**Kick-off: tracked bomb disposal robot**

Police and army bomb squads want a remotely driven tracked robot with a manipulator arm, so that nobody has to walk up to a suspect object. They work in houses, stations, trains and vehicles, often out of the operator's sight. We plan 60 robots a year.

**Moving**
- 5 km/h on paved ground and 3.5 km/h on rough ground. Nobody may have to touch the robot to change from one to the other.
- Slopes of 45°, and public stairs with steps 170 mm high and 290 mm deep (30°).
- Ready to travel, at most 1,750 mm long, 700 mm wide and 1,150 mm high, to suit doorways and the squads' vans.
- 92 kg ready to work.

**Handling**
- Hold 5 kg at 1,650 mm ahead of the arm's first lifting pivot.
- Reach objects 2.0 m above the floor and pick objects off the floor.
- Grip objects up to 100 mm wide.
- Carry one tool that the arm can fetch by itself and that can be fired by wire.
- The operator must see both the way ahead and the work.

**Power and safety**
- On-board supply of 25.2 V; two hours' work at a mean draw of 350 W. The squad swaps the energy store in the field.
- An emergency stop to ISO 13850 that needs no software. No joint may drop when it is pressed.

**Surroundings**
- −15 to +50 °C, rain, mud and dust. Nothing on the arm may snag on door handles or wreckage.

Our shop turns, mills, welds, cuts and folds sheet, and assembles electronics. Regular suppliers cast, forge, mould plastics and rubber, extrude, print, cut gears, plate and paint, and we buy drives and bearings from the trade.

---

## What the loads come to

The pieces add up to about 103 kg, more than the 92 kg asked for, so I size the drives for 103 kg (1,010 N).

- 45° slope: 1,010 × sin 45° = 714 N of pull.
- 30° stairs, with the belts rubbing on their rails at a friction of 0.25 (a margin over their facing's 0.2): 1,010 × (0.506 + 0.216) = 729 N.
- Arm stretched level: about 187 N m of its own (estimate), plus 5 kg × 9.81 × 1.83 m = 90 N m, makes 277 N m at the shoulder.

## Two kinds of ground, one drive

| Question | Chosen | Alternative and why it loses |
|---|---|---|
| Two speeds | Tyres and tracks on the same four axles | Tracks alone, geared for 5 km/h: pull falls from 808 to 633 N, and the slope needs 714 |
| Changing over | Four swinging track flippers | Fixed tracks need a separate lift to raise the tyres |
| Travel motors | In the hull | In the sprockets: a 90 mm deep drive in a 60 mm track |
| Long reach | Telescopic upper arm, 290 mm stroke | Fixed 870 mm upper arm: its folded elbow stands 739 mm behind the turret axis, not 477 |
| Joint drives | Hollow strain wave units | Solid-shaft planetary units leave no way through for cables or wheel shafts |
| Wrist pitch drive | 152 mm back, by chain | At the wrist, where the gripper's two drives already fill the housing |

The tyres are 300 mm across. Turned 18.5° down, the flippers' lower runs lie flat, 248 mm below the axles, and the tyres hang 98 mm clear. Each lower run is 362 mm between idler centres, longer than the 336 mm between stair nosings, so it always finds an edge.

## Fitting eight drives into a narrow hull

The wheel shaft passes through the hollow flipper drive. Opposite flipper drives are each 112 mm deep and leave 47 mm between them, where the gear case fits with its 45 mm over the bearing bosses. This sets the 256 mm hull width.

Each travel motor drives through a 9:1 planetary unit and a 34:68 gear pair. With the wheel shafts at 100 rpm the robot makes 3.9 km/h on tracks and 5.7 km/h on tyres.

## What each axis needs and gets

| Axis | Needs | Rated / peak |
|---|---|---|
| Wheel | 729 N / 4 × 0.104 m = 19 N m | 21 / 42 N m |
| Flipper, lifting robot and payload | 265 N × 0.474 m = 126 N m | 140 / 229 N m |
| Turret, on a 15° slope | 277 × sin 15° = 72 N m | 140 / 229 N m |
| Shoulder | 277 N m | 280 / 484 N m |
| Telescope | 2 guides × 1.7 kN × 0.25 = 850 N (estimate) | 1,200 N |
| Elbow, the 8.7 kg of forearm, wrist and gripper taken at the wrist | 53 + 47 = 100 N m | 140 / 229 N m |
| Wrist pitch; forearm roll with the wrist bent | 17 + 7 = 24 N m | 34; 35 N m |
| Gripper roll, load 60 mm off centre | 3 N m | 35 N m |
| Each finger, rubber friction 0.5 | 49 N | 1.9 kN at the screw (estimate) / 2 × 23 / 95 = 230 N |
| Camera tilt | 0.6 kg × 9.81 × 0.04 m = 0.24 N m | 1.2 N m |

Wheel and flipper loads assume equal sharing; the peak ratings leave at least 1.8 times these loads for uneven ground. The shoulder motor gives 2.5 N m × 160 = 400 N m before losses. The 2 N m brake of the other big drives would hold 2 × 160 = 320 N m there, only 1.16 times the load, so the shoulder has a 3 N m holding brake, good for 480 N m. Stiffer springs and a smaller air gap give it that in the same size, so the bus keeps its room to bend behind the drive.

All fourteen large drives share one pattern: reducer, frameless motor, spring-applied brake and round driver board. In the ten strain wave units a thin tube lines the way for cables or a shaft and turns the output's code disc.

## Keeping the arm stiff and free to slide

A crossed roller bearing rated for 1,000 N m carries the turret's tilting moment. A 2 mm diaphragm in the pedestal lets the reducer take little but torque.

The telescope slides on two acetal guides, 71 mm long each: a bush in the outer tube's mouth and a piston on the inner tube's end. Acetal moves about 87 × 10⁻⁶ per kelvin more than aluminium. Over 35 K of cooling, the bush closes by 0.19 mm of its 0.30 mm play. Over 30 K of warming, the piston grows by 0.18 mm of its 0.25 mm. The lead screw has no brake and locks itself only above a friction of about 0.09, which greased bronze on steel barely exceeds. Whether the gear motor's drag makes that safe must be worked out and tested under shaking; if not, the motor needs a brake.

## Tracks that stay on

Each track is one corded belt, which avoids 54 links and their pins. Its 38 mm lugs run in 40 mm gaps between the idler discs. The rails stand 0.5 mm behind the belt line, so the idlers carry the load on flat ground. A spring tensions the belt before a plate clamps the slider.

## Making 60 a year

| Pieces | Material | Process and what it asks |
|---|---|---|
| Hull sides; belly | 6061-T6; 5052-H32 | Milled; laser-cut and folded; welded. Seats keep 1.5 mm of stock for boring after welding |
| Gear case halves | 6061-T6 | Milled; all seats bored from inside in one set-up |
| Turret, elbow and wrist housings | 6061-T6 | Milled from solid; one of each per robot would not repay casting tools |
| Motor housings; rotor shafts | 6061-T6; 7075-T6 | Turned; stator bore and bearing seat in one chucking |
| Travel gears, pinions; wheel shafts | 42CrMo4 | Turned and hobbed; turned and milled |
| Flipper arms, frames, sliders; fingers, links | 7075-T6 | Milled, with corner radii for the cutter |
| Track sprockets, idler discs, rims | 6061-T6 | Turned, then milled |
| Arm tubes | 6063-T6 | Extruded; the inner tube's four running flats are milled to size |
| Rails, telescope guides | Acetal | Milled |
| Tracks | Natural rubber, aramid cord, polyamide tape | Moulded; the mould parts on the belt's middle plane |
| Camera yokes, cable trough, tool holder | PA12 | Powder printed |
| Slewing clamp | S355 | Laser-cut |
| Shorting link | 304 stainless | Laser-cut |
| Gripper crosshead | Phosphor bronze | Milled; runs on the steel grip screw |
| Gasket, wiper, jaw pads | NBR | Laser-cut |

Reducers, motors, brakes, bearings, seals, chain, tyres, cameras, controller, radio, firing module and battery pack are bought.

## Power, stop and cables

The 25.2 V, 40 Ah pack holds 1,008 Wh: 2.9 h at 350 W. It slides into a blind-mate socket; a tongue holds its front down and two M5 screws hold its rear.

The stop button opens the drive relays, removes the gate supply and cuts the current to every brake coil, so that the brakes close, all in hardware. The cameras and their pan-tilt drives stay live so that the operator can look round. On the elbow camera's supply the firing module would stay live too, and the tool could still fire at whoever walks up. So it has its own supply through the stop button, and discharges itself when that goes.

One bus runs through the hollow joints. In the telescope it rolls in a loop inside a smooth trough, and a guard tube keeps it off the screw. No bus cable hangs along the arm. The gripper's endless roll carries no wires, so it needs no slip ring. A loop of wire across the firing posts at the elbow could catch, so a flat link, held down by the posts' two knurled nuts, shorts them. While the tool is in use the firing lead takes the link's place, and that does stay outside: it trails from the elbow to the tool.

## Assembly and service

1. Weld the hull, then bore its flipper seats.
2. Build and test the drives on the bench.
3. Set the gear case on chosen shims, then fit flipper drives, flippers and tracks.
4. Fit the hull wiring, then the turret on its front deck, then the rear deck.
5. Fit the shoulder drive and its block, plug in the upper arm with its elbow, then add forearm and wrist, threading the bus as the arm grows.
6. Fit gripper, covers, tool holder, battery and wheels.

With the battery off, the rear deck lifts off over the fuses with the arm in place. With the collar's eight set screws out and the lead screw run out of its nut, the telescope's wiper, bush and inner tube slide free.

## Check against the brief

| Target | Verdict |
|---|---|
| 5 and 3.5 km/h, changed untouched | Met: 5.7 and 3.9 km/h |
| 45° slope, 30° stairs | Rated pull met, driving straight up: 808 N against 714 and 729; rolling losses and ground grip to be tested, and tipping backwards at 45° still to be worked out |
| 1,750 × 700 × 1,150 mm | Met: 1,578 with flippers level, 628 over the wheel caps, 1,004 high on tyres and 1,102 on tracks with the arm folded |
| 92 kg | Missed: about 103 kg. Would the squads take that? If not, 11 kg must come out of hull, flippers and housings, at some cost in stiffness; whether their walls can spare it is still to be worked out |
| 5 kg at 1,650 mm ahead | Met with the flippers down: at 1,650 mm the shoulder needs at most 277 − 13.7 kg × 9.81 × 0.183 m = 252 N m of its 280. At the full 1,833 mm it has only 1% to spare on an estimate, so the arm must be weighed before that reach is allowed |
| 2.0 m high; floor pick-up | Met: 442 + 1,858 = 2,300 mm; between the front flippers, forearm and gripper reach 988 mm below the elbow, and the shoulder stands only 442 mm up, 540 on tracks |
| 100 mm grip | Met: 120 mm |
| Fetch and fire a tool | Flared holder and firing posts provided; to be tested |
| View of way and work | Met: five cameras, at front, rear, turret, elbow and wrist |
| 25.2 V, 2 h at 350 W, field swap | Met at room temperature: 2.9 h, and a swap takes two screws; running time in frost to be tested |
| ISO 13850 stop, no dropping joint | Hardware circuit, which cuts the firing supply too, and brakes on the fourteen large drives provided, but none on the telescope; to be tested. Missed: the only button is on the robot's tail, and ISO 13850 asks for one at the operator's station too, so the stop loop needs a safety-rated radio relay |
| −15 to +50 °C | To be tested; by the sums above, the telescope's guides keep 0.11 mm of play in frost and 0.07 mm in heat, but the acetal's swelling in damp must still be worked out and taken off |
| Rain, mud, dust | To be tested |
| Nothing to snag | Missed: the bus runs inside and the shorting link lies flat, but the firing lead hangs outside at the elbow while the tool is in use. A spring reel must keep it taut; the reel's place, pull and sliding contacts are still to be worked out, then tested for snagging, on the robot's own aerials too. The elbow camera stands 152 mm proud and can catch as well; it needs a sloping guard |

These hazards stay open until the controller's limits are in and tested; only the last point is a trade-off:

- **Tipping forward.** Full reach moves the centre of mass by at least 277 N m / 1,060 N = 261 mm, past the front axle at 200 mm. Laid flat, the front flippers bear out to 674 mm, and the centre stays short of 272 (shoulder) + 261 = 533 mm. So they must be down, and the controller blocks this reach until their encoders say so, then keeps them down until the arm is back in.
- **Tipping sideways.** With 5 kg fully out to the side, the centre of mass lies about 272 mm from the middle, over the tyres but beyond their centre line at 258 mm. The controller shortens that reach on level ground too, and further on slopes and on tracks; the limits still have to be worked out and tested.
- **Flippers meeting the arm.** With the turret 5° to the right, the raised front right flipper hits the shoulder block. With it straight and the arm folded, the upright rear right flipper meets the elbow head. The controller keeps these zones apart.
- **Flippers meeting each other.** Front and rear heel cleats would overlap by 8 mm at 90° down, so the controller stops them at 88°, where 3 mm is left between them.
- **Width without wheels.** The shaft ends still stand 606 mm apart.

The model below has no lead reel, camera guard, radio stop relay or lighter walls yet. I won't release it until the first three and all the controller's limits above are in and tested, and the shoulder brake, telescope screw and firing supply, which it has, are tested too; the weight waits for the buyer's answer.

design.py (build123d, millimetres) builds the pieces and their assembly, and ends with product, the parts list, where each made piece names the folder of its shop programs. Its other words: bodies: what moves as one, the first standing still; joins: how the copies of a body hold; joints: a tree, each at 0 in the pose drawn; stops: copies that meet at the end of a range; loops: pins that close a linkage; couples: gears, screws, belts and cables; rolls: how it runs on the floor; order: each copy with the way it comes from, and how far; show: about six seconds of the product at work; along: threaded on before the wire is fixed; yearly: how many are made in a year; spec: the ratings, loads, sizes and flows of such a product; drives: what moves each axis; tools: tool points with their payload; harnesses: wires and cables with their ends, holds and runs, cut to length. Part 1 of 6:

FILE: design.py
"""Bomb disposal robot with four track flippers, four wheels and a seven-axis telescopic arm. Its front is -y, its left +x."""
import math
from collections import defaultdict
from contextlib import contextmanager
from types import SimpleNamespace as Sizes

from build123d import *


# ---------------------------------------------------------------- pose
FLIPPER_UP = {"front left": 22, "rear left": 24, "front right": 24, "rear right": 25}
TURRET_TURN = -5
UPPER_ARM_UP = 25.5      # above rearward
TELESCOPE_OUT = 70
FOREARM_UP = 19          # above forward
WRIST_DOWN = 81
ELBOW_CAMERA_TILT = 3


def polar(r, angle, centre=(0, 0)):
    return centre[0] + r * math.cos(math.radians(angle)), centre[1] + r * math.sin(math.radians(angle))


def circle_of(count, pcd, start=0, centre=(0, 0)):
    return [polar(pcd / 2, start + 360 * k / count, centre) for k in range(count)]


def grid(xs, ys):
    return [(x, y) for x in xs for y in ys]


# ---------------------------------------------------------------- screws (ISO 261, ISO 273 medium)
PITCH = {2.5: 0.45, 3: 0.5, 4: 0.7, 5: 0.8, 6: 1, 8: 1.25, 10: 1.5, 12: 1.75}
CLEARANCE = {2.5: 2.9, 3: 3.4, 4: 4.5, 5: 5.5, 6: 6.6, 8: 8.4}
CAP_HEAD = {2.5: 4.5, 3: 5.5, 4: 7, 5: 8.5, 6: 10, 8: 13}
HEX_KEY = {2.5: 2, 3: 2.5, 4: 3, 5: 4, 6: 5, 8: 6}
SUNK_HEAD = 2.24         # ISO 10642, times the thread
TAPPING_PILOT = 2.3
LEAD_IN = 0.5
DOWEL, DOWEL_L, DOWEL_TIGHT, DOWEL_FREE = 5, 12, 4.98, 5.02
BOND = 0.3               # across an extrusion's seat; epoxy takes up the extrusion's scatter
M7 = -0.012              # seats of outer rings in aluminium; the bearings have C3 play


# ---------------------------------------------------------------- joint cartridges
def motor_kit(**given):
    """Stations along a cartridge's motor, measured back from the reducer."""
    k = Sizes(**given)
    k.name, k.flat = f"{k.d}x{k.stack}", k.shaft / 2 - 1
    k.stack0 = 2 + k.winding
    k.stack1 = k.stack0 + k.stack
    k.wall0 = k.stack1 + k.winding + 2
    k.wall1 = k.wall0 + 8.5
    k.board = k.brake_h + 6.5      # from the housing's back wall
    k.bridge = k.board + 5.3
    k.shaft_end, k.tube_end = k.wall1 + k.board - 2, k.wall1 + k.bridge + TUBE_BEARING_W
    k.flats = [(-10, -0.5), (k.wall1 + 0.5, k.shaft_end)]      # for the wave generator and the brake hub
    k.bolts = circle_of(3, k.pcd, 60)
    k.posts, k.brake_screws = circle_of(3, k.post_pcd, 60), circle_of(3, k.post_pcd)
    k.code_disc, k.code_seat, k.code_face = k.tube + 14, k.tube - 0.5, k.board + 4      # 1.5 mm over its sensor
    k.tube_seat = k.tube + 1      # the bore of the reducer's output
    return k


TUBE_BEARING_W, BRIDGE_T = 4, 2
TUBE_PLAY = 0.04      # of the cable tube in the reducer's output, for retaining compound
BIG, LONG = (motor_kit(d=70, stack=stack, winding=5, gap_d=51, rotor_bore=40, shaft=30, bore=25, bearing=42, can=75, flange=87.8, pcd=82, m=3,
                       brake_d=58, brake_h=15, post_pcd=50, board_d=76, tube=23, tube_bearing=(25, 32), lead_r=30, lead_hole=7, brake_screw=20) for stack in (18, 36))
SMALL = motor_kit(d=50, stack=14, winding=4, gap_d=35, rotor_bore=26, shaft=20, bore=16, bearing=32, can=54, flange=63.8, pcd=59, m=2.5,
                  brake_d=46, brake_h=12, post_pcd=40, board_d=54, tube=14, tube_bearing=(17, 23), lead_r=21, lead_hole=5, brake_screw=16)
MOTOR_FLANGE = 5
BOARD_T, SOCKET_PEGS, DRIVER_SOCKET_Y = 1.6, (-3.85, 3.85), 10.2      # Micro-Fit 3.0 header, 2x5
PHASE_PITCH, PHASE_HOLE = 6, 2.15      # of the larger board's motor pads
BUS = ("+24V", "GND", "AUX", "RUN", "CANH", "CANL", "VIDEO+", "VIDEO-")
LARGE_BUS = ("+24V", "GND", "AUX", "CANH", "VIDEO+", "+24V", "GND", "RUN", "CANL", "VIDEO-")      # pins 1 to 10: two 5 A contacts for each pole
SMALL_BUS, CAMERA_BUS = BUS[:2] + BUS, ("AUX", "GND") + BUS[4:]      # the smaller board has two 3 A contacts for each pole


def gear_unit(**given):
    g = Sizes(**given)
    g.bolts = circle_of(g.n, g.pcd, 180 / g.n)
    g.out_bolts = circle_of(g.out_n, g.out_pcd, 180 / g.out_n)
    return g


WAVE_17 = gear_unit(name="Reducer 17", ratio=-120, kit=SMALL, body=64, od=78, seat=8, length=32, pcd=71, n=6, m=3, out=54, out_pcd=40, out_n=6, out_m=4, pilot=24)
WAVE_25 = gear_unit(name="Reducer 25", ratio=-160, kit=BIG, body=88, od=104, seat=9, length=40, pcd=96, n=8, m=4, out=76, out_pcd=57, out_n=6, out_m=5, pilot=37)
WAVE_32 = gear_unit(name="Reducer 32", ratio=-160, kit=LONG, body=112, od=130, seat=10, length=48, pcd=121, n=12, m=4, out=97, out_pcd=72, out_n=8, out_m=6, pilot=37)
PLANET = gear_unit(name="Planetary", ratio=9, kit=BIG, body=88, od=104, seat=9, length=26, pcd=96, n=4, m=4, out=54, out_pcd=40, out_n=4, out_m=4, pilot=24)

# ---------------------------------------------------------------- hull
AXLE_Y, AXLE_Z = 200, 150
HULL_IN, HULL_OUT = 117, 128
SPOT_FACE, SEAT_STOCK = 1, 1.5      # left on the faces and in the bores of the flipper seats until the hull is welded
HULL_BOTTOM, HULL_TOP, NOSE_Y, TAIL_Y = 70, 235, -345, 320
HULL_LINE = [(-322, HULL_TOP), (NOSE_Y, 202), (NOSE_Y, 136), (-275, HULL_BOTTOM), (270, HULL_BOTTOM), (TAIL_Y, 120), (TAIL_Y, HULL_TOP)]
BELLY_T, BELLY_R = 3, 5
FLOOR = HULL_BOTTOM + BELLY_T
GASKET_T, GASKET_GAP, DECK_T = 1.2, 1, 4
DECK_TOP = HULL_TOP + GASKET_GAP + DECK_T
SEAM_Y, SEAM_GAP, SEAM_LEDGE = -100, 2, 10      # behind this seam the deck lifts off, over the fuses and plugs
FRONT_DECK_T = 12
BAR = 12
BAR_Y = (-313.5, 311)
DECK_SCREW_X, BAR_SCREWS, FRONT_SCREWS_Y, REAR_SCREWS_Y = (HULL_IN + HULL_OUT) / 2, (-80, 80), (-300, -252, -204, -156, -108), range(-90, 301, 130)
FRONT_DECK_SCREWS, REAR_DECK_SCREWS = (grid((-DECK_SCREW_X, DECK_SCREW_X), ys) for ys in (FRONT_SCREWS_Y, REAR_SCREWS_Y))
NOSE_SCREWS, TAIL_SCREWS = (grid(BAR_SCREWS, (y,)) for y in BAR_Y)
ARM_CABLE_HOLE, DECK_HOLE, BATTERY_CABLE_HOLE, DOCK_HOLE = (58, -186), 22, (62, -81.5), 16
TEST_PLUG_AT = (57, 96)
DRIVING_CAMERA_Z, SWITCH_Z, SWITCH_X = 169, 190, 65
DRIVING_CAMERA_SCREWS = grid((-17, 17), (-30, 30))
GEAR_MODULE, GEAR_TEETH, PINION_TEETH, GEAR_W, BACKLASH = 2, 68, 34, 12, 0.12
TRAVEL_Y = AXLE_Y - GEAR_MODULE * (GEAR_TEETH + PINION_TEETH) / 2
TRAVEL_X, AXLE_SQUARE, SQUARE_PLAY = 13, 14, 0.06
GEAR_ROOM, GEAR_CASE_X, GEAR_CASE_WALL, GEAR_CASE_END, GEAR_CASE_TOP = 14, 17, 3, 277, 225
SADDLE_R, SADDLE_X = 58, TRAVEL_X + PLANET.seat + 8
SADDLE_TOP = AXLE_Z + SADDLE_R
GEAR_CASE_SLOPE = (105, SADDLE_TOP), (150, GEAR_CASE_TOP)
GEAR_CASE_SCREWS, GEAR_CASE_SEAT, GEAR_CASE_DOWEL = [(35, 81.5), (100, 81.5), (256, 95), (256, 205), (138, 212), (40, 201.5)], 13, (158, 82)
GEAR_CASE_FEET, GEAR_CASE_PIN, FOOT_SHIM_T = (-135, 0, 135), 122, 1.5
GEAR_CASE_BOTTOM, GEAR_CASE_PINS = FLOOR + FOOT_SHIM_T, [(s * GEAR_CASE_X / 2, s * GEAR_CASE_PIN) for s in (-1, 1)]
POWER_BOARD = (100, 200)
POWER_POSTS_X, POWER_POSTS_Y, POWER_SPACER = 26, (-92, 0, 92), 6
POWER_POSTS = grid((-POWER_POSTS_X, POWER_POSTS_X), POWER_POSTS_Y)
CORNER_SOCKET_Y, END_SOCKET_X = 60, 11
POWER_TERMINALS, TERMINAL_H, RING_LUG_T = {"BATTERY": (41, 8), "GND": (41, -16)}, 6.5, 1
TERMINAL_PINS, TERMINAL_HOLE = grid(*[(-4.435, 0, 4.435)] * 2), 1.85      # REDCUBE THR, M5

# ---------------------------------------------------------------- flippers and wheels
FLIPPER_X = HULL_OUT - SPOT_FACE + WAVE_25.seat
TRACK_X, TRACK_W, BELT_W = 170, 60, 58
TRACK_MID = TRACK_X - FLIPPER_X
TIP, HEEL = (500, 0), (157, -115)
IDLER_R, IDLER_TYRE_T, SPROCKET_R = 70, 3, 100
TRACK_PITCH_LINE, TRACK_T, CLEAT_H, LUG_H = 4, 7, 12, 8
IDLER_GAP, GUIDE_RIB_W, SPROCKET_GROOVE = 40, 6, 7.5      # the belt's rib runs between the sprocket's two rows of teeth
LUG_W = IDLER_GAP - 2      # the lugs run between the idlers' discs and in the rails
TRACK_LINKS, SPROCKET_TEETH = 54, 22
CORD_W, CORD_T, FACING_W, FACING_T = 48, 1, 8, 0.5
TRACK_WHEELS = [(0, 0, SPROCKET_R), (*HEEL, IDLER_R), (*TIP, IDLER_R)]
LOWER_RUN = math.degrees(math.atan2(TIP[1] - HEEL[1], TIP[0] - HEEL[0]))
UPPER_RUN = -math.degrees(math.asin((SPROCKET_R - IDLER_R) / TIP[0]))
RAIL_W, RAIL_H, RAIL_FLOOR, RAIL_SCREW_SEAT = 52, 18, 8, 4
LOWER_RAIL_SCREWS, UPPER_RAIL_SCREWS = (65, 180, 295), (239, 470)
FLIPPER_T, TONGUE_T = 18, 10
ARM_DROOP = -3
KNOB_AT, SLIDER_FROM, SLIDER_TO, SLIDER_H, SLIDER_T = 255, 166, 268, 26, 24
SPRING_SEAT, SPRING_BORE, FORK_FROM = 134, 12, 230
CLAMP_SCREWS, CLAMP_T, CLAMP_GAP = grid((172, 190, 208), (-22, 22)), 4, 0.1      # drawn down over the gap, the plate presses on the slider with 2.9 kN
JACK_BLOCK, JACK_SLOT, JACK_ROD = 104, (114, 126), (110, 200)
WHEEL_MID, TYRE_R, BEAD_D = 122, 150, 101.6
WHEEL_BOLTS, CAP_CATCH = circle_of(6, 72, 30), (0, 23)
VALVE_R, VALVE_TIP = 38, 46      # the stem ends 8 mm beyond the rim's lip, and has room for a 20 mm chuck
KEY_W, KEY_L, KEY_SEAT, KEYWAY = 6, 36, 6.5, 12.8      # DIN 6885 on 20 mm; the floors of seat and keyway, from the axis
SPROCKET_HUB, SPROCKET_KEY, WHEEL_KEY, SHAFT_BEARING = (50, 90), 70, 120, (26, 35)
SHAFT_SQUARE = (2 - FLIPPER_X, TRAVEL_X + 2 - FLIPPER_X)

# ---------------------------------------------------------------- turret; side views have their origin on the shoulder axis
TURRET_Y, TURRET_Z, RING_Z, NECK_TOP = -226, 280, 287, 374
SLEW_GAP, TURRET_SHIM_T, DIAPHRAGM_T = 0.5, 0.3, 2      # both clamps of the slewing bearing are drawn down over a gap
PEDESTAL_TOP, PEDESTAL_PLUGS = RING_Z - SLEW_GAP, grid((-82, 82), (72,))
RING_SEAL_D, RING_SEAL_CORD, RING_SEAL_GROOVE = 145, 2.5, 1.5
SHOULDER_AHEAD, SHOULDER_Z = 46, 442
PEDESTAL_BOLTS = [polar(88, a) for a in (-10, -50, -130, -170)] + grid((-95, 95), (73,)) + grid((-45, 45), (112,))
RING_SCREWS = circle_of(8, 176, 22.5)
SLEW_BORE, SLEW_D, SLEW_W, SLEW_Z, SLEW_CLAMP_T, SLEW_CLAMP_BORE = 120, 136, 8, 280.5, 5, 80
NECK_D, NECK_SEAL_D, SLEW_SCREWS, NECK_DOWELS = 125, 145, circle_of(8, 112.5, 22.5), circle_of(2, 100, 67.5)
NECK_BOLTS = [polar(50, a) for a in (45, 90, 135, 225, 270, 315)]
TURRET_R, TURRET_BACK, TURRET_ROOF, TURRET_WALL = 68, 162, 104, 7
TURRET_RIGHT, TURRET_LEFT, COVER_OUT = -48, 55, 100
BROW, BROW_ANGLE = (4, TURRET_R), 42
TURRET_SCREWS = [polar(64.5, a) for a in (100, 155, 205, 260)] + [(80, -64.5), (150, -64.5), (158.5, 15), (150, 100.5), (60, 100.5)]
HATCH_SCREWS, SERVICE_HOLE, COVER_EDGE, COVER_WALL = grid((-12, 12), (-31, 31)), 20, 3, 4.5
HOLDER_ANGLE, HOLDER_SCREWS = 128, grid((0,), (-16, 16))
RADIO_AT, RADIO_LID_SCREWS = (114, 14), grid((84.5, 143.5), (-49, 14, 77))
RADIO_SCREWS = grid((-16, 16), (-30, 30))
CONTROLLER_AT, CONTROLLER_SCREWS = (117, 35), grid((-22, 22), (-48, 48))
AERIAL_SCREWS = [(0, -18), (0, 18)]
SIDE_AERIAL, SIDE_AERIAL_LEAN, REAR_AERIAL = (34, -22), 11, (-8, 84)
MAST_X, MAST_AT = (TURRET_RIGHT + TURRET_LEFT) / 2, 112
VENT_AT, COVER_R, COVER_SEAM, FACET_FROM, FACET_ANGLE = (30, 27), 58, 58, -24, 20
VENT_SCREWS = grid((-18, 18), (-18, 18))

# ---------------------------------------------------------------- arm; x runs along each link, z to the robot's left
ARM_FACE, ARM_MID = -58, -100
UPPER_ARM, STROKE, FOREARM = 580, 290, 620
TUBE, TUBE_WALL, SLEEVE, SLEEVE_WALL, SLEEVE_R, COLLAR = 62, 3, 76, 2.5, 8, 85
WAY_STOCK, WAY_PLAY, CORNER_RELIEF = 0.3, 0.1, 1      # the inner tube runs on its four milled flats
BUSH_PLAY, PISTON_PLAY = 0.3, 0.25      # of the acetal guides on the tubes: the bush shrinks in frost, the piston grows in the sun
BLOCK_SEAT, BLOCK_END, BLOCK_SIDE = 50, 88, -134.5
BLOCK_LID_SCREWS = [polar(50, a) for a in (90, 150, 210, 270)] + [(44, 42), (44, -42)]
BLOCK_TUBE_SCREWS, BLOCK_SCREW_SEAT, NUT_PLATE_T = grid((ARM_MID - 10, ARM_MID + 10), (60, 78)), 39, 5
BLOCK_FLANGE_SCREWS = grid((-34, 34), (ARM_MID - 29, ARM_MID + 29))
HEAD_END, HEAD_SEAT, HEAD_BULKHEAD, HEAD_SIDE = -140, -52, -44, -142
HEAD_LID_SCREWS = [polar(49.5, a) for a in (-90, -30, 30, 90)] + grid((-97,), (-38, 38))
HEAD_TUBE_SCREWS, HEAD_SCREW_SEAT, TIP_HOLE = grid((ARM_MID - 12, ARM_MID + 12), (-125,)), 44, 4.1      # these screws only hold the tube while its epoxy sets
SLEEVE_END, COLLAR_L, COLLAR_LIP, WIPER_T = -484, 71, 5, 2
INNER_TUBE_END = UPPER_ARM + HEAD_SEAT
GUIDE_L, GUIDE_LAND = (HEAD_SEAT - SLEEVE_END - STROKE) / 2, 36      # of bush and piston, which bear on their far ends
PISTON_AT = INNER_TUBE_END - GUIDE_L
MOTOR_NOSE, CARRIER_T = 50, 14
CARRIER_AT = INNER_TUBE_END - MOTOR_NOSE - 9
COLLAR_SCREWS, PISTON_SCREWS, CARRIER_SCREWS = grid((-12, 12), (16, 48)), grid((ARM_MID - 10, ARM_MID + 10), (22,)), grid((ARM_MID - 11, ARM_MID + 2), (-CARRIER_T / 2,))
PISTON_SKIRT = SLEEVE - 2 * SLEEVE_WALL - 1
SPINDLE_AT, LANCE_AT = (0, -106), (20.5, -85)
LANCE_D, LANCE_L, CABLE_WAY = 10, 410, 22
TROUGH_BACK, TROUGH_FLOOR, TROUGH_TOP, TROUGH_FOOT, TROUGH_END = -22.5, -20.5, -11, 5, 295      # it clears the nut plates
LANE, LANE_W, TROUGH_TIES, LOOP_TIE = 13, 7, (105, 185, 265), 285
TROUGH_SCREWS = grid((-16,), (ARM_MID - LANE, ARM_MID + LANE))
GUARD_D, GUARD_L = 18, 300
SPINDLE_MOTOR_L, GRIP_MOTOR_L = 100, 72
GEARHEAD_SCREWS, SPINDLE_SCREWS = circle_of(4, 26, 45), circle_of(2, 42)
ELBOW_RIGHT, ELBOW_LEFT, ELBOW_FRONT, ROLL_FACE, ELBOW_ROOF, ELBOW_CAMERA_AT = -49, 47, 70, 78, 70, 15
ELBOW_COVER_SCREWS = [polar(49.5, a) for a in (110, 180, 250)] + grid((60,), (-44, 44))
ROLL_FLANGE_SCREWS, ROLL_PILOT = grid((-40, 40), (-39, 37)), 54
ELBOW_RIDGE, ELBOW_SLOPE = (-31, -ELBOW_ROOF), 63
FIRING_SCREWS, FIRING_POSTS, FIRING_HOLE = [(-10, -7), (12, 38)], [(-3, 18), (-3, 32)], (12.5, 0)
SHORTING_T = 1.5
FOREARM_TUBE_FROM, ROLL_SPIGOT, FOREARM_FIXINGS = 170, 50, grid((0,), (330, 375))
CHAIN_PITCH, CHAIN_TEETH, CHAIN_ROLLER = 9.525, 20, 6.35      # ISO 606 06B
CHAIN_R = CHAIN_PITCH / 2 / math.sin(math.pi / CHAIN_TEETH)
CHAIN_SPAN, SPROCKET_CLOCK = 16 * CHAIN_PITCH, -9
BARREL_AT, BARREL_R, BARREL_RIGHT = FOREARM - CHAIN_SPAN, 45, -50
BARREL_CAP_SCREWS = circle_of(4, 83, 45)
ROLL_TUBE_SCREWS, BARREL_TUBE_SCREWS = grid((-13, 13), (FOREARM_TUBE_FROM + 11, FOREARM_TUBE_FROM + 39)), grid((-9, 9), (-62,))
CASE_IN, CASE_FLOOR, CHAIN_FACE, CASE_OUT, CASE_EDGE, CASE_SCREW_SEAT = 47, 50, 58, 80, 3, 82.5
CASE_R, CASE_TAPER, CASE_SCREW_R = 47, 3, 43
CASE_SCREWS = ([(-CASE_SCREW_R, 0), (CHAIN_SPAN + CASE_SCREW_R - CASE_TAPER, 0)]
               + [(CHAIN_SPAN * k / 3, side * (CASE_SCREW_R - CASE_TAPER * k / 3)) for k in range(4) for side in (-1, 1)])
CABLE_POST = (72, 0, 70)
RETAINER_D, RETAINER_SCREWS, CASE_SHOULDER = 82, circle_of(4, 73, 45), CHAIN_FACE + 1.5
CHAIN_MID, CHAIN_TOOTH_W, CHAIN_PINS = 9.1, 5.2, 13.5
SHOES_AT, SHOE_SEAT, SHOE_TRAVEL = (53.5, 90.5), 55.5, 14      # the two shoes take up 6 mm of chain
WRIST_HALF, WRIST_BACK, WRIST_FRONT, WRIST_RIGHT = 45, -85, 129, -41
WRIST_LID_SCREWS = grid((-40, 40, 123), (-41, 41)) + [(-81, 0)]
WRIST_FIXINGS, WRIST_PLATE_SCREWS, WRIST_PLATE_T = [(84, -12), (56, -26)], grid((-39, 39), (-28, 37)), 1.5
GRIP_MOTOR_AT, GRIP_BRACKET_SCREWS = 10, grid((14,), (-31.5, 31.5))
WRIST_CAMERA_SCREWS = grid((-19, 19), (30, 110))
WRIST_LENS, WRIST_CAMERA_HOLE = -69, (0, 62)

# ---------------------------------------------------------------- gripper; y runs along the tool from the wrist axis
TOOL_FACE, FINGERTIP = WRIST_FRONT + WAVE_17.seat, 368
CRANK_PIVOT, LINK_PIVOT, LINK_L, LINK_W, CRANK_ARM = (40, 195), (60, 180), 95, 14, 23
HUB_D, HUB_TOP, JAW, JAW_OPEN = 74, 150, 20, 60
PIN, PIN_TIGHT, PIN_FREE, NOSE_BUSH_D = 6, 5.98, 6.05, 8
GRIP_SHAFT_D, GRIP_FLAT, MOTOR_SHAFT_D, MOTOR_FLAT = 10, 4, 6, 2.5
COUPLING, COUPLING_SCREWS, GRIP_SHAFT_END = (19, 42), (25.5, 37.5), 33
GRIP_SHUT = CRANK_ARM * JAW / LINK_L
GRIP_OPEN = CRANK_ARM * (JAW_OPEN - JAW) / LINK_L
PALM_IN, PALM_OUT, LINK_T, LINK_TONGUE, CROSSHEAD_L = 11, 19, 21.8, 10.8, 16
NOSE_FROM = CRANK_PIVOT[1] + CROSSHEAD_L / 2 + GRIP_OPEN + 1
THRUST_D, THRUST_W = 14, 5
JAW_PAD_T, JAW_PAD, TIP_PAD = 2, (304, 334), (352, FINGERTIP - 1)
PALM_SCREWS = grid((-29, 29), (159,)) + grid((-15, 15), (221,))

# ---------------------------------------------------------------- pan-tilt cameras
CAMERA_BASE, CAMERA_BASE_SCREWS, CAMERA_CABLE_HOLE = (58, 88, 36), grid((-23, 23), (-38, 38)), -32
TILT_Z, TILT_FACE, YOKE_BACK, CAMERA_SIDE, CAMERA_FRONT, CAMERA_BACK, LENS_X = 122, -13, -52, 45, -28, 54, 19
ACTUATOR_SCREWS, ACTUATOR_OUT_SCREWS = circle_of(3, 34, 60), circle_of(3, 17)
YOKE_LID_SCREWS = grid((-19, 19), (52, 146))
CAMERA_LID_SCREWS = grid((-23.5, 49.5), (-22.5, 22.5))
ZOOM_SCREWS = [(0, 0), (28, 0)]
BEZEL_SCREWS = grid((-21, 21), (-6, 32))

# ---------------------------------------------------------------- battery and tool holder
DOCK_FRONT, DOCK_BACK, DOCK_HALF, DOCK_TOP, DOCK_PLATE_T = -98, -70, 110, 362, 4
DOCK_SCREWS = grid((247, 355), (-103, -36, 36, 103))
DOCK_FEET, DOCK_FOOT, DOCK_BOSSES = grid((-80, 80), (-84,)), 12, grid((264,), (-86, 86))
BATTERY_FRONT, BATTERY_BACK, BATTERY_HALF, BATTERY_TOP, CASE_T, BATTERY_BASE_T = -43, 302, 100, 326, 1.5, 8
BATTERY_PLUG_Z, BATTERY_PLUG_SCREWS = 298, [(0, -26), (0, 26)]
BATTERY_SIDE_SCREWS, CATCH_SCREWS, BATTERY_TONGUE, BATTERY_TAIL = (-25, 215, 285), (128, 142), 26, 52
TONGUE_END = DOCK_BACK - 12
PACK_STOP_SCREWS, BATTERY_RIBS, BATTERY_LUG_AT = grid((35, 72), (258, 271)), (-38, 38), (0, 170)
PAD_T, PAD_GAP, PACK_STOP_T, CATCH_T = 3, 2, 10, 3
FUSE_AT, FUSE_SCREWS, FUSE_L, FUSE_CLAMP_Z, FUSE_EAR_T = (-20, -16), grid((0,), (-15, 15)), 50, 10, 3.5
CUPS_BACK, CUPS_SIDE, CUP_PITCH = 12, 18, 10      # of the battery's plug and socket
BATTERY_LOCKS, BATTERY_STUDS = grid((-40, 40), (BAR_Y[1],)), grid((-78, 78), (85, 275))
BRACKET_SCREWS, BRACKET_T = grid((300, 332), (103,)), 8
TOOL_HOLDER_SCREWS = grid((320, 424), (157, 181))
TOOL_AT, TOOL_D, TOOL_WALL, TOOL_BOTTOM, TOOL_TOP, TOOL_NOSE = (180, 32), 75, 2.5, 305, 602, 11
LEAD_HOLE, HANK_TOP, HANK_BOTTOM, HANK_LOOPS = polar(20, 55), 528, 440, 6

# ================================================================ sketches and features
ALONG_X, ALONG_Y = Plane.YZ, Plane.ZX      # their sketches read (y, z) and (z, x)


def outline(*corners):
    """A face through corners (x, y) or (x, y, radius)."""
    spots, ends = [Vector(c[0], c[1]) for c in corners], []
    for k, corner in enumerate(corners):
        here = spots[k]
        back, on = (spots[k - 1] - here).normalized(), (spots[(k + 1) % len(spots)] - here).normalized()
        if len(corner) > 2 and corner[2]:
            half = math.acos(back.dot(on)) / 2
            reach = corner[2] / math.tan(half)
            ends.append((here + back * reach, here + (back + on).normalized() * corner[2] * (1 / math.sin(half) - 1), here + on * reach))
        else:
            ends.append((here,))
    return joined(ends)


def joined(ends):
    edges = []
    for end, following in zip(ends, ends[1:] + ends[:1]):
        if len(end) == 3:
            edges.append(Edge.make_three_point_arc(*end))
        if (Vector(end[-1]) - Vector(following[0])).length > 1e-6:
            edges.append(Edge.make_line(end[-1], following[0]))
    face = Face(Wire(edges))
    return face if face.normal_at().Z > 0 else -face


def rect(x0, x1, y0, y1, r=0):
    return outline((x0, y0, r), (x1, y0, r), (x1, y1, r), (x0, y1, r))


def disc(d, at=(0, 0)):
    return Pos(*at) * Face(Wire.make_circle(d / 2))


def keyway():
    return rect(0, KEYWAY, -KEY_W / 2, KEY_W / 2)


def tangents(wheels):
    """For wheels (x, y, r) in anticlockwise order: the outward direction of the strand that leaves each."""
    return [math.degrees(math.atan2(b[1] - a[1], b[0] - a[0]) - math.acos((a[2] - b[2]) / math.dist(a[:2], b[:2]))) for a, b in zip(wheels, wheels[1:] + wheels[:1])]


def wrapped(wheels, more=0):
    """The face inside a band that is drawn tight round wheels."""
    ways = tangents(wheels)
    return joined([tuple(polar(r + more, ways[k - 1] + (ways[k] - ways[k - 1]) % 360 * part, (x, y)) for part in (0, 0.5, 1)) for k, (x, y, r) in enumerate(wheels)])


def along_band(wheels, more, count):
    """Evenly spaced places round such a band, x pointing outward; the first is where it meets the first wheel."""
    ways, legs = tangents(wheels), []
    for k, (x, y, r) in enumerate(wheels):
        other = wheels[(k + 1) % len(wheels)]
        legs.append((math.radians((ways[k] - ways[k - 1]) % 360) * (r + more), (x, y), r + more, ways[k - 1], True))
        legs.append((math.dist(polar(r, ways[k], (x, y)), polar(other[2], ways[k], other[:2])), (x, y), r + more, ways[k], False))
    step, places = sum(leg[0] for leg in legs) / count, []
    for k in range(count):
        s = k * step
        for length, centre, r, angle, curved in legs:
            if s < length:
                places.append(Pos(*centre) * Rot(0, 0, angle + math.degrees(s / r) * curved) * Pos(r, 0 if curved else s))
                break
            s -= length
    return places


def octagon(width, at=(0, 0), r=4, relief=0):
    """The arm's section; all sizes of it have parallel flats. relief: more width across the slanted ones."""
    a = width / 2
    b = 19 + (a - TUBE / 2) * math.tan(math.pi / 8) + relief / math.sqrt(2)
    return Pos(*at) * outline(*[(x, y, r) for x, y in ((a, -b), (a, b), (b, a), (-b, a), (-a, b), (-a, -b), (-b, -a), (b, -a))])


def bossed(room, spots, boss, cutter_r):
    """A pocket's outline, drawn back round screw bosses as a cutter leaves it."""
    face = room.cut(*[disc(boss, at) for at in spots]).faces().sort_by(SortBy.AREA)[-1]
    inner = face.outer_wire().offset_2d(-cutter_r)
    return Face(inner.offset_2d(cutter_r))


def pad(sketch, z0, z1, plane=Plane.XY, mode=Mode.ADD):
    sketches = sketch if isinstance(sketch, list) else [sketch]
    extrude([plane.offset(z0) * face for one in sketches for face in one.faces()], amount=z1 - z0, dir=plane.z_dir, mode=mode)


def pocket(sketch, z0, z1, plane=Plane.XY):
    pad(sketch, z0, z1, plane, Mode.SUBTRACT)


def half_section(profile):
    """A face in XZ through (diameter, z) or (diameter, z, chamfer)."""
    spots, points = [Vector(p[0] / 2, 0, p[1]) for p in profile], []
    for k, p in enumerate(profile):
        near = (spots[k - 1], spots[(k + 1) % len(spots)])
        points += [spots[k] + (n - spots[k]).normalized() * p[2] for n in near] if len(p) > 2 else [spots[k]]
    return Face(Wire.make_polygon(points))


def turned(*profile, plane=Plane.XY, mode=Mode.ADD):
    revolve(plane * half_section(profile), Axis(plane.origin, plane.z_dir), mode=mode)


def holes(spots, profile, plane):
    tool = Solid.revolve(half_section([(0, profile[0][1]), *profile, (0, profile[-1][1])]), 360, Axis.Z)
    add([plane.location * Pos(*at) * tool for at in spots], mode=Mode.SUBTRACT)


def drilled(spots, d, z0, z1, plane=Plane.XY):
    holes(spots, [(d, z0), (d, z1)], plane)


def bored(d, z0, z1, at=(0, 0), plane=Plane.XY):
    """A seat with a lead-in at z0."""
    holes([at], [(d + 2 * LEAD_IN, z0), (d, z0 + math.copysign(LEAD_IN, z1 - z0)), (d, z1)], plane)


def tapped(spots, m, z0, z1, plane=Plane.XY):
    """A blind thread from z0 to z1, and the tap drill's run beyond it."""
    core = m - PITCH[m]
    holes(spots, [(m, z0), (m, z1), (core, z1), (core, z1 + math.copysign(2 * PITCH[m], z1 - z0))], plane)


def countersunk(spots, m, z0, z1, plane=Plane.XY):
    head = SUNK_HEAD * m
    holes(spots, [(head, z0), (CLEARANCE[m], z0 + math.copysign((head - CLEARANCE[m]) / 2, z1 - z0)), (CLEARANCE[m], z1)], plane)


def counterbored(spots, m, z0, seat, z1, plane=Plane.XY, play=1):
    holes(spots, [(CAP_HEAD[m] + play, z0), (CAP_HEAD[m] + play, seat), (CLEARANCE[m], seat), (CLEARANCE[m], z1)], plane)


def rim(part, z, axis=Axis.Z):
    """The outer edges of the largest face at that height."""
    return part.faces().filter_by(axis).filter_by_position(axis, z - 0.01, z + 0.01).sort_by(SortBy.AREA)[-1].outer_wire().edges()


def mouth(part, z, axis=Axis.Z):
    """The edges of the largest opening in that face."""
    face = part.faces().filter_by(axis).filter_by_position(axis, z - 0.01, z + 0.01).sort_by(SortBy.AREA)[-1]
    return face.inner_wires().sort_by(SortBy.LENGTH)[-1].edges()


def gear_outline(teeth):
    """20 degree involute teeth, one of them on +x."""
    pitch_r = GEAR_MODULE * teeth / 2
    base, root, tip = pitch_r * math.cos(math.radians(20)), pitch_r - 1.25 * GEAR_MODULE, pitch_r + GEAR_MODULE

    def half(r):
        roll = math.acos(min(base / r, 1))
        return math.degrees((math.pi * GEAR_MODULE / 2 - BACKLASH) / 2 / pitch_r + math.tan(math.radians(20)) - math.radians(20) - math.tan(roll) + roll)
    start, ends = max(base, root), []
    for k in range(teeth):
        for side in (-1, 1):
            flank = [tuple(polar(r, 360 * k / teeth + side * half(r)) for r in (start, pitch_r, tip))[::-side]]
            foot = [(polar(root, 360 * k / teeth + side * half(root)),)] if root < base else []
            ends += (foot + flank)[::-side]
    return joined(ends)


def threads(spots, m, z0, z1, plane=Plane.XY, male=False):
    return [{"male": male, "d": m, "pitch": PITCH[m], "from": list(plane.from_local_coords((*at, z0))), "to": list(plane.from_local_coords((*at, z1)))} for at in spots]


# ================================================================ the list of pieces
AL, AL_HARD, AL_SHEET, AL_PROFILE = "aluminium 6061-T6", "aluminium 7075-T6", "aluminium 5052-H32", "aluminium 6063-T6"
STAINLESS, STEEL, POM, NYLON = "stainless steel 303", "alloy steel 42CrMo4", "acetal (POM)", "PA12"
GREY, WHITE, DARK, BLACK, SLATE = "#a4a8ad paint", "#d6d6d2 paint", "#3a3e42 paint", "#14171c paint", "#7f8a9c paint"
NICKEL, OLIVE, PLAIN = "nickel", "#4f4e43 anodised aluminium", "aluminium"
PIECES, SHAPES = {}, {}


def made(name, material, finish):
    def listed(function):
        PIECES[name], SHAPES[name] = {"folder": function.__name__[5:], "material": material, "finish": finish}, function
        return function
    return listed


def bought(name, sold_as, finish=None, grams=None, **more):
    def listed(function):
        PIECES[name] = {"bought": sold_as, **({"finish": finish} if finish else {}), **({"grams": grams} if grams else {}), **more}
        SHAPES[name] = function
        return function
    return listed


# ================================================================ bought parts
def make_screw(standard, m, length):
    with BuildPart() as p:
        shank = [(0, -length), (m, -length)]
        if standard == "ISO4762":
            top, key = m, HEX_KEY[m]
            turned(*shank, (m, 0), (CAP_HEAD[m], 0), (CAP_HEAD[m], top), (0, top))
        elif standard == "ISO10642":
            top, key = 0, 0.8 * HEX_KEY[m]
            turned(*shank, (m, (1 - SUNK_HEAD) * m / 2), (SUNK_HEAD * m, 0), (0, 0))
        elif standard == "ISO4026":
            top, key = 0, m / 2
            turned(*shank, (m, 0), (0, 0))
        elif standard == "TAPPING":
            top, key = 0.83 * m, 0.5 * m
            turned((0, -length), (0.2 * m, -length), (m, 0.8 * m - length), (m, 0), (1.9 * m, 0), (1.9 * m, 0.55 * m), (1.25 * m, top), (0, top))
        else:
            top, key = 0.55 * m, 0.6 * m
            turned(*shank, (m, 0), (1.9 * m, 0), (1.9 * m, 0.15 * m), (m, top), (0, top))
        pocket(outline(*circle_of(6, key / math.cos(math.pi / 6))), top, top - 0.45 * m)
    return p.part


def ring(outer, inner, z0, z1):
    with BuildPart() as p:
        turned((inner, z0), (outer, z0), (outer, z1), (inner, z1))
    return p.part


def make_bearing_ring(bore, outside, width, outer, groove=0):
    split = bore + (outside - bore) * 0.32
    raceway = [(split, 0.25 * width), (split - 2 * groove, 0.3 * width), (split - 2 * groove, 0.7 * width), (split, 0.75 * width)] if groove else []
    with BuildPart() as p:
        if outer:
            lip = outside - (outside - bore) * 0.32
            turned((split + 0.1, 0.3), (lip, 0.3), (lip, 0), (outside, 0), (outside, width), (lip, width), (lip, width - 0.3), (split + 0.1, width - 0.3), *[(d + 0.1, z) for d, z in reversed(raceway)])
        else:
            turned((bore, 0, 0.3), (split, 0), *raceway, (split, width), (bore, width, 0.3))
    return p.part


RACEWAYS = {"Bearing 6806": 0.7}      # its deep groove locates the axle gears and the rotors
for name, sold_as, size, grams in (("Bearing 6804", "BEARING 6804", (20, 32, 7), 0), ("Bearing 6901", "BEARING 6901", (12, 24, 6), 0),
                                   ("Bearing 6705", "ball bearing 6705-ZZ, 25 x 32 x 4", (*BIG.tube_bearing, TUBE_BEARING_W), 7.5),
                                   ("Bearing 6703", "ball bearing 6703-ZZ, 17 x 23 x 4", (*SMALL.tube_bearing, TUBE_BEARING_W), 4.5),
                                   ("Bearing 6806", "ball bearing 6806-2RS, 30 x 42 x 7", (30, 42, 7), 24), ("Bearing 6904", "ball bearing 6904-2RS, 20 x 37 x 9", (20, 37, 9), 36),
                                   ("Wrist bearing", "thin section bearing 50 x 66 x 8, four-point, 5 kN", (50, 66, 8), 78),
                                   ("Slewing bearing", "slim crossed roller bearing 120 x 136 x 8, 7.8 kN, static tilting moment 1000 N m", (SLEW_BORE, SLEW_D, SLEW_W), 180)):
    for word, share in (("outer", 2), ("inner", 1)):
        bought(f"{name} {word}", sold_as, "bright steel", grams * share / 3)(lambda name=name, size=size, word=word: make_bearing_ring(*size, word == "outer", RACEWAYS.get(name, 0)))


def make_reducer_housing(g):
    with BuildPart() as p:
        turned((g.out + 0.1, -1), (g.od, -1, 0.5), (g.od, -g.seat), (g.body - 0.02, -g.seat), (g.body - 0.02, -g.length, 0.5), (g.kit.can, -g.length), (g.kit.can, 2.5 - g.length),
               (g.kit.shaft + 4.1, 2.5 - g.length), (g.kit.shaft + 4.1, -14.05), (g.out + 0.1, -14.05))
        counterbored(g.bolts, g.m, 0, -1 - g.m, -g.seat, play=0.4)
        drilled(g.kit.bolts, g.kit.m, -g.length, 8 - g.length)
    return p.part


def make_reducer_output(g):
    with BuildPart() as p:
        bore = g.kit.tube_seat if g is not PLANET else 0
        turned((bore, 2), (g.pilot - 0.02, 2, 0.4), (g.pilot - 0.02, 0), (g.out, 0), (g.out, -14), (bore, -14))
        drilled(g.out_bolts, g.out_m, 0, -12)
    return p.part


def make_reducer_input(g):
    with BuildPart() as p:
        k = g.kit
        turned((k.bore, -14.5), (k.shaft + 4, -14.5), (k.shaft + 4, -g.length), (k.shaft - 1, -g.length, 0.5), (k.shaft - 1, 10.5 - g.length), (k.bore, 10.5 - g.length))
        pad(disc(k.shaft + 1) & rect(k.flat + 0.02, 30, -30, 30), 1 - g.length, 11 - g.length)
    return p.part


for g, sold_as, grams in ((WAVE_17, "strain wave reducer, light high-torque hollow unit 17 with crossed roller bearing, 120 to 1, 51 N m, peak 70", (320, 153, 27)),
                          (WAVE_25, "strain wave reducer, light high-torque hollow unit 25 with crossed roller bearing, 160 to 1, 140 N m, peak 229", (720, 370, 70)),
                          (WAVE_32, "strain wave reducer, light high-torque hollow unit 32 with crossed roller bearing, 160 to 1, 281 N m, peak 484", (1480, 720, 98)),
                          (PLANET, "planetary gearbox, flat, flange output, 9 to 1, 20 N m", (445, 202, 21))):
    bought(f"{g.name} housing", sold_as, "grey steel", grams[0], material="alloy steel", threads=threads(g.kit.bolts, g.kit.m, -g.length, 8 - g.length))(lambda g=g: make_reducer_housing(g))
    bought(f"{g.name} output", sold_as, "bright steel", grams[1], material="bearing steel", threads=threads(g.out_bolts, g.out_m, 0, -12))(lambda g=g: make_reducer_output(g))
    bought(f"{g.name} input", sold_as, "bright steel", grams[2], material="alloy steel")(lambda g=g: make_reducer_input(g))


def make_stator(k):
    with BuildPart() as p:
        inner, outer, end = k.gap_d + 2, k.d - 4, k.stack1 + k.winding
        turned((inner, 2), (outer, 2, 1), (outer, k.stack0), (k.d - 0.04, k.stack0), (k.d - 0.04, k.stack1), (outer, k.stack1), (outer, end, 0.5), (inner, end),
               (inner, k.stack1), (k.gap_d, k.stack1), (k.gap_d, k.stack0), (inner, k.stack0))
    return p.part


def make_brake(k):
    with BuildPart() as p:
        room = k.post_pcd - 5
        turned((room, 0), (k.brake_d, 0), (k.brake_d, k.brake_h), (k.shaft + 4.1, k.brake_h), (k.shaft + 4.1, 4.1), (room, 4.1))
        counterbored(k.brake_screws, k.m, k.brake_h, k.brake_h - k.m, 0, play=0.4)
        drilled(k.posts, k.m, k.brake_h, k.brake_h - 7.5)
        drilled([(0, k.lead_r + 1.5)], k.lead_hole + 2, 0, k.brake_h)
        drilled([(0, -k.lead_r)], k.lead_hole + 1, 5, k.brake_h)
    return p.part


def make_brake_disc(k):
    with BuildPart() as p:
        turned((k.shaft, 1), (k.post_pcd - 6, 1), (k.post_pcd - 6, 4), (k.shaft + 4, 4), (k.shaft + 4, k.brake_h), (k.shaft, k.brake_h))
        pad(disc(k.shaft + 1) & rect(k.flat + 0.02, 30, -30, 30), 1, k.brake_h)
    return p.part


def make_code_disc(k):
    with BuildPart() as p:
        face, bore, journal, end = k.code_face, k.code_seat - 0.02, k.tube_bearing[0] + 0.01, k.bridge + TUBE_BEARING_W
        turned((bore, face, 0.1), (k.code_disc, face), (k.code_disc, face + 0.8), (journal + 2, face + 0.8), (journal + 2, k.bridge), (journal, k.bridge), (journal, end, 0.3), (bore, end))
    return p.part


for k, torque, amps, grams in ((BIG, 1.25, 10.5, (270, 112)), (LONG, 2.5, 10.5, (476, 223)), (SMALL, 0.42, 4.4, (115, 56))):
    motor = f"frameless torque motor {k.d} x {k.stack}, bore {k.rotor_bore}, {torque} N m, {amps} A"
    bought(f"Stator {k.name}", motor, "copper", grams[0], material="electrical steel")(lambda k=k: make_stator(k))
    bought(f"Rotor {k.name}", motor, "dark grey steel", grams[1], material="steel")(lambda k=k: ring(k.gap_d - 1.2, k.rotor_bore + 0.04, k.stack0, k.stack1))

for k, brake, grams in ((BIG, "spring-applied hollow brake 2 N m, 24 V 7 W, bore 30", (170, 30)), (SMALL, "spring-applied hollow brake 0.6 N m, 24 V 5 W, bore 20", (85, 15))):
    bought(f"Brake {k.d}", brake, "zinc steel", grams[0], material="steel", threads=threads(k.posts, k.m, k.brake_h, k.brake_h - 7.5))(lambda k=k: make_brake(k))
    bought(f"Brake disc {k.d}", brake, "blackened steel", grams[1], material="steel")(lambda k=k: make_brake_disc(k))
    bought(f"Motor encoder ring {k.d}", f"magnetic encoder ring, bore {k.shaft}", "blackened steel", 8, material="steel")(lambda k=k: ring(k.shaft + 10, k.shaft + 0.03, k.brake_h + 0.5, k.board - 2.5))
    bought(f"Output encoder ring {k.d}", f"reflective absolute code disc {k.code_disc} mm on a push-on hub of {k.tube_bearing[0]} mm, for a {k.code_seat} mm shaft", "aluminium", material="aluminium")(lambda k=k: make_code_disc(k))


HOLDING_BRAKE = "spring-applied hollow holding brake 3 N m, with stiffer springs and a smaller air gap, 24 V 7 W, bore 30"      # for the shoulder
bought("Holding brake 70", HOLDING_BRAKE, "zinc steel", 170, material="steel", threads=threads(BIG.posts, BIG.m, BIG.brake_h, BIG.brake_h - 7.5))(lambda: make_brake(BIG))
bought("Holding brake disc 70", HOLDING_BRAKE, "blackened steel", 30, material="steel")(lambda: make_brake_disc(BIG))
KEY = f"Key {KEY_W}x{KEY_L}"


@bought(KEY, f"round-ended feather key {KEY_W} x {KEY_W} x {KEY_L}", "bright steel", material="steel C45")
def make_key():
    with BuildPart() as p:
        pad(rect(-KEY_W / 2, KEY_W / 2, -KEY_L / 2, KEY_L / 2, KEY_W / 2), 0, KEY_W, ALONG_X)
    return p.part


def make_pin(d, length):
    with BuildPart() as p:
        turned((0, 0), (d, 0, LEAD_IN), (d, length, LEAD_IN), (0, length))
    return p.part


def make_seal(shaft, outside, width):
    with BuildPart() as p:
        lip, skin = shaft - 0.6, outside + 0.4      # as sold; shaft and bore squeeze them
        turned((lip, width), (skin, width), (skin, 0), (outside - 3, 0), (outside - 3, width - 2), (shaft + 3, width - 2), (shaft + 3, 2), (lip, 2))
    return p.part


def make_flanged_bush(bore, flange, length):
    with BuildPart() as p:
        turned((bore, 1), (flange, 1), (flange, 0), (bore + 2.05, 0), (bore + 2.05, 1 - length, 0.3), (bore, 1 - length))
    return p.part


bought("Shaft seal", "rotary shaft seal 24 x 37 x 7, type A, nbr", "black rubber", 8, material="rubber NBR")(lambda: make_seal(24, 37, 7))
bought("Turret seal", f"rotary shaft seal {NECK_D} x {NECK_SEAL_D} x 7, type A, nbr", "black rubber", 55, material="rubber NBR")(lambda: make_seal(NECK_D, NECK_SEAL_D, 7))
bought("Screw bush", "flanged composite bush 12 x 14 x 12, flange 20", "bronze", material="bronze")(lambda: make_flanged_bush(12, 20, 12))
bought("Nose bush", "flanged composite bush 6 x 8 x 8, flange 12", "bronze", material="bronze")(lambda: make_flanged_bush(6, 12, 8))
bought("Pivot pin", "ISO2338 6x32")(lambda: make_pin(PIN, 32))
bought("Finger pin", "ISO2338 6x20")(lambda: make_pin(PIN, 20))
bought("Dowel", f"ISO2338 {DOWEL}x{DOWEL_L}")(lambda: make_pin(DOWEL, DOWEL_L))
bought("Jack rod", f"ROD M8x{JACK_ROD[1] - JACK_ROD[0]}", "stainless steel")(lambda: ring(8, 0, JACK_ROD[0] - JACK_ROD[1], 0))
THRUST_BEARING = f"thrust ball bearing F6-14M, 6 x {THRUST_D} x {THRUST_W}, 2.2 kN"
bought("Thrust bearing", THRUST_BEARING, "bright steel", material="bearing steel")(lambda: ring(THRUST_D, 6.2, 1.5, THRUST_W))
bought("Thrust bearing washer", THRUST_BEARING, "bright steel", material="bearing steel")(lambda: ring(THRUST_D - 0.2, 6, 0, 1.5))
bought("Board spacer", "spacer sleeve 6 x 3.2 x 6, nylon", "white plastic", material="PA6")(lambda: ring(6, 3.2, 0, POWER_SPACER))
bought("Track spring", "die spring ISO 10243 red, 16 x 51, 56 N/mm", "red paint", 30, material="spring steel")(lambda: ring(16, 9, 0, SLIDER_FROM + SPRING_BORE - SPRING_SEAT))
bought("Safety washer", "serrated safety washer 13 x 18 x 1", "blackened steel", material="spring steel")(lambda: ring(18, 13, 0, 1))
bought("Camera window", "coated glass window 36 x 2", "clear", 5, material="glass")(lambda: ring(36, 0, 0, 2))


@bought("Circlip", "external circlip for a 20 mm shaft", "blackened steel", material="spring steel")
def make_circlip():      # DIN 471 groove, 19 x 1.3
    with BuildPart() as p:
        pad([disc(23.2, (0, 0.5)), rect(-5.8, 5.8, -13, -8, 1)], 0, 1.2)
        pocket([disc(19), rect(-1.8, 1.8, -14, 0)], 0, 1.2)
        drilled(grid((-3.8, 3.8), (-11,)), 2, 0, 1.2)
    return p.part


@bought("Lock nut", "ISO10511 M3", "stainless steel")
def make_lock_nut():
    with BuildPart() as p:
        pad(outline(*circle_of(6, 5.5 / math.cos(math.pi / 6))) - disc(3), 0, 2.4)
        turned((3, 2.4), (5.2, 2.4), (5.2, 4, 0.4), (3, 4))
    return p.part


@bought("Jack nut", "ISO4032 M8", "stainless steel")
def make_jack_nut():
    with BuildPart() as p:
        pad(outline(*circle_of(6, 13 / math.cos(math.pi / 6))) - disc(8), 0, 6.8)
    return p.part


def make_o_ring(inside, cord):
    with BuildPart() as p:
        revolve(Plane.XZ * disc(cord, ((inside + cord) / 2, 0)), Axis.Z)
    return p.part


bought("Wrist seal", "ORING 54x2.4", "black rubber", material="rubber NBR")(lambda: make_o_ring(54, 2.4))
bought("Ring seal", f"ORING {RING_SEAL_D}x{RING_SEAL_CORD}", "black rubber", material="rubber NBR")(lambda: make_o_ring(RING_SEAL_D, RING_SEAL_CORD))


@bought("Test plug", "sealing screw plug M8 for leak test and draining", "stainless steel", material=STAINLESS, threads=threads([(0, 0)], 8, 0, -9, male=True))
def make_test_plug():
    with BuildPart() as p:
        turned((0, -9), (8, -9), (8, 0), (13, 0), (13, 8, 1), (0, 8))
        pad(outline(*circle_of(6, 14 / math.cos(math.pi / 6))), 0, 3)
    return p.part


@bought("Vent", "waterproof breather membrane in a frame 43 x 43", "black plastic", 5, material="PA6", threads=threads(VENT_SCREWS, 3, 0, -4))
def make_vent():      # the telescope breathes through it
    with BuildPart() as p:
        pad(rect(-21.5, 21.5, -21.5, 21.5, 3.5), -4, 0)
        drilled([(0, 0)], 39, -0.5, -4)
        drilled(VENT_SCREWS, 3, 0, -4)
    return p.part


@bought("Lance grommet", "split rubber strain relief for an 8 mm bore", "black rubber", 0.5, material="rubber NBR")
def make_lance_grommet():
    with BuildPart() as p:
        turned((4.7, 2), (LANCE_D, 2, 1), (LANCE_D, 0), (LANCE_D - 1.5, 0), (LANCE_D - 1.5, -8, 0.5), (4.7, -8))
    return p.part


@bought("Dock bush", f"flanged nylon cable bush for a {DOCK_HOLE} mm hole, 17 long, bore {DOCK_HOLE - 2}", "black plastic", 1, material="PA6")
def make_dock_bush():
    with BuildPart() as p:
        turned((DOCK_HOLE - 2, 1, 0.5), (DOCK_HOLE + 3, 1), (DOCK_HOLE + 3, 0), (DOCK_HOLE + 0.08, 0), (DOCK_HOLE + 0.08, -17, LEAD_IN), (DOCK_HOLE - 2, -17))
    return p.part


@bought("Deck grommet", f"rubber grommet for a {DECK_HOLE} mm hole in a 4 mm panel, bore {DECK_HOLE - 3}", "black rubber", 1, material="rubber NBR")
def make_deck_grommet():
    with BuildPart() as p:
        bore, lip = DECK_HOLE - 3, DECK_HOLE + 3
        turned((bore, -1.5, 0.5), (lip, -1.5, 0.8), (lip, 0), (DECK_HOLE, 0), (DECK_HOLE, DECK_T), (lip, DECK_T), (lip, DECK_T + 1.5, 0.8), (bore, DECK_T + 1.5, 0.5))
    return p.part


@bought("Power terminal", "solder-in screw terminal M5 for circuit boards, 85 A", "tin", material="brass", threads=threads([(0, 0)], 5, TERMINAL_H, 0.5))
def make_power_terminal():
    with BuildPart() as p:
        pad(rect(-5.5, 5.5, -5.5, 5.5, 0.5), 0, TERMINAL_H)
        pad([disc(TERMINAL_HOLE - 0.15, at) for at in TERMINAL_PINS], -2.5, 0)
        drilled([(0, 0)], 5, TERMINAL_H, 0.5)
    return p.part


@bought("Main fuse", "MIDI fuse 60 A 58 V in a covered holder with two screw clamps for 10 mm2", "black plastic", 45, material="PA6")
def make_main_fuse():
    with BuildPart() as p:
        pad(rect(-FUSE_L / 2, FUSE_L / 2, -10, 10, 3), 0, 2 * FUSE_CLAMP_Z)
        pad(rect(-6, 6, -20, 20, 4), 0, FUSE_EAR_T)
        drilled(FUSE_SCREWS, CLEARANCE[3], 0, FUSE_EAR_T)
    return p.part


@bought("Firing gland", "sealed two-pole feed-through M6 with a twisted firing lead of 1.6 m", "black plastic", 2, material="PA6", threads=threads([(0, 0)], 6, 0, -10, male=True))
def make_firing_gland():
    with BuildPart() as p:
        turned((0, -10), (6, -10), (6, 8, 1), (0, 8))
        pad(outline(*circle_of(6, 9 / math.cos(math.pi / 6))), 0, 3)
    return p.part


@bought("Lead clip", "self-adhesive flat cable clip 20 x 2.5", "black plastic", 1, material="PA6")
def make_lead_clip():
    with BuildPart() as p:
        root, tip = TOOL_D / 2 + 1.5, TOOL_D / 2 + 24.5
        pad(rect(root - 3, root, -6, 6) - disc(TOOL_D), -9, 7)
        for side in (-1, 1):
            pad(outline((side * 1.25, root), (side * 1.25, tip - 3), (side * 0.8, tip - 1.5), (side * 2, tip), (side * 3, tip), (side * 3, root)), -2, 2, ALONG_Y)
    return p.part


@bought("Tie mount", "self-adhesive cable tie mount 12 x 12", "black plastic", 0.5, material="PA6")
def make_tie_mount():
    with BuildPart() as p:
        pad(rect(-6, 6, -6, 6), 0, 1)
        pad(rect(-4, 4, -2, 2), 1, 4)
        pocket(rect(-2, 2, -3, 3), 1, 2.6)
    return p.part


TYRE, TYRE_BORE = "pneumatic lug tyre 4.00-4, 300 x 100, with inner tube and bent valve TR87", 0.98 * BEAD_D - 0.2      # the beads are stretched onto their seats


VALVE_THREAD = {"d": 7.7, "pitch": 0.8}      # ISO 4570 8V1


@bought("Tyre valve", TYRE, "brass", 14, material="brass", threads=[{**VALVE_THREAD, "male": True, "from": [VALVE_R, 0, VALVE_TIP], "to": [VALVE_R, 0, VALVE_TIP - 10]}])
def make_tyre_valve():
    with BuildPart() as p:
        d = VALVE_THREAD["d"]
        turned((0, VALVE_R - 4), (7, VALVE_R - 4, 1), (7, TYRE_BORE / 2), (0, TYRE_BORE / 2), plane=ALONG_X)
        turned((0, 0), (6, 0), (6, VALVE_TIP - 10), (d, VALVE_TIP - 10), (d, VALVE_TIP), (0, VALVE_TIP), plane=Plane((VALVE_R, 0, 0)))
    return p.part


@bought("Valve cap", "tyre valve dust cap 8V1", "black plastic", 0.5, material="PA6", threads=[{**VALVE_THREAD, "male": False, "from": [0, 0, -8], "to": [0, 0, 0]}])
def make_valve_cap():
    with BuildPart() as p:
        turned((0, 0), (VALVE_THREAD["d"], 0), (VALVE_THREAD["d"], -8), (10, -8), (10, 2, 1), (0, 2))
    return p.part


@bought("Tyre", TYRE, "#1d1f24 rubber", 1350, material="rubber NR")
def make_tyre():
    def section(*side):
        return Plane.XZ * outline(*side, *[(c[0], -c[1], *c[2:]) for c in reversed(side)])
    with BuildPart() as lug:
        revolve(section((100, 51), (TYRE_R - 12, 51), (TYRE_R - 4, 47), (TYRE_R, 38)), Axis.Z)
        pad(outline((-46, -6), (-35, -9), (-8, 27), (-4, 54), (-16, 54), (-19, 31)), 106, TYRE_R + 1, ALONG_X, Mode.INTERSECT)
    with BuildPart() as p:
        shoulder = [polar(36, angle, (TYRE_R - 50, 13)) for angle in range(81, 0, -18)]
        revolve(section((TYRE_BORE / 2, 34), (60, 34), (62, 39), (70, 43), (71, 45), (74, 46), (76, 45.5), (90, 48.5), (94, 48.6), (95, 49.6), (97, 49.6), (98, 48.6), *shoulder), Axis.Z)
        add([Rot(0, 0, 15 * k) * Rot(0, 0, 9) * (lug.part.mirror(Plane.XY) if k % 2 else lug.part) for k in range(24)])
    return p.part


@bought("Track cord", f"endless rubberised aramid cord ply {CORD_W} x {CORD_T}, 1600 long, 25 kN", "#2a2b2d rubber", 87, material="aramid fabric")
def make_track_cord():
    with BuildPart() as p:
        pad(wrapped(TRACK_WHEELS, TRACK_PITCH_LINE + CORD_T / 2) - wrapped(TRACK_WHEELS, TRACK_PITCH_LINE - CORD_T / 2), -CORD_W / 2, CORD_W / 2)
    return p.part


@bought("Track facing", f"endless woven polyamide facing tape {FACING_W} x {FACING_T}, 1575 long, rubberised on one side", "#2a2b2d plastic", 7, material="PA6")
def make_track_facing():      # the belt slides on the rails on two of these, with a friction of 0.2
    with BuildPart() as p:
        pad(wrapped(TRACK_WHEELS, FACING_T) - wrapped(TRACK_WHEELS), 0, FACING_W)
    return p.part


FACINGS_AT = [Pos(0, 0, -LUG_W / 2 - FACING_W), Pos(0, 0, LUG_W / 2)]
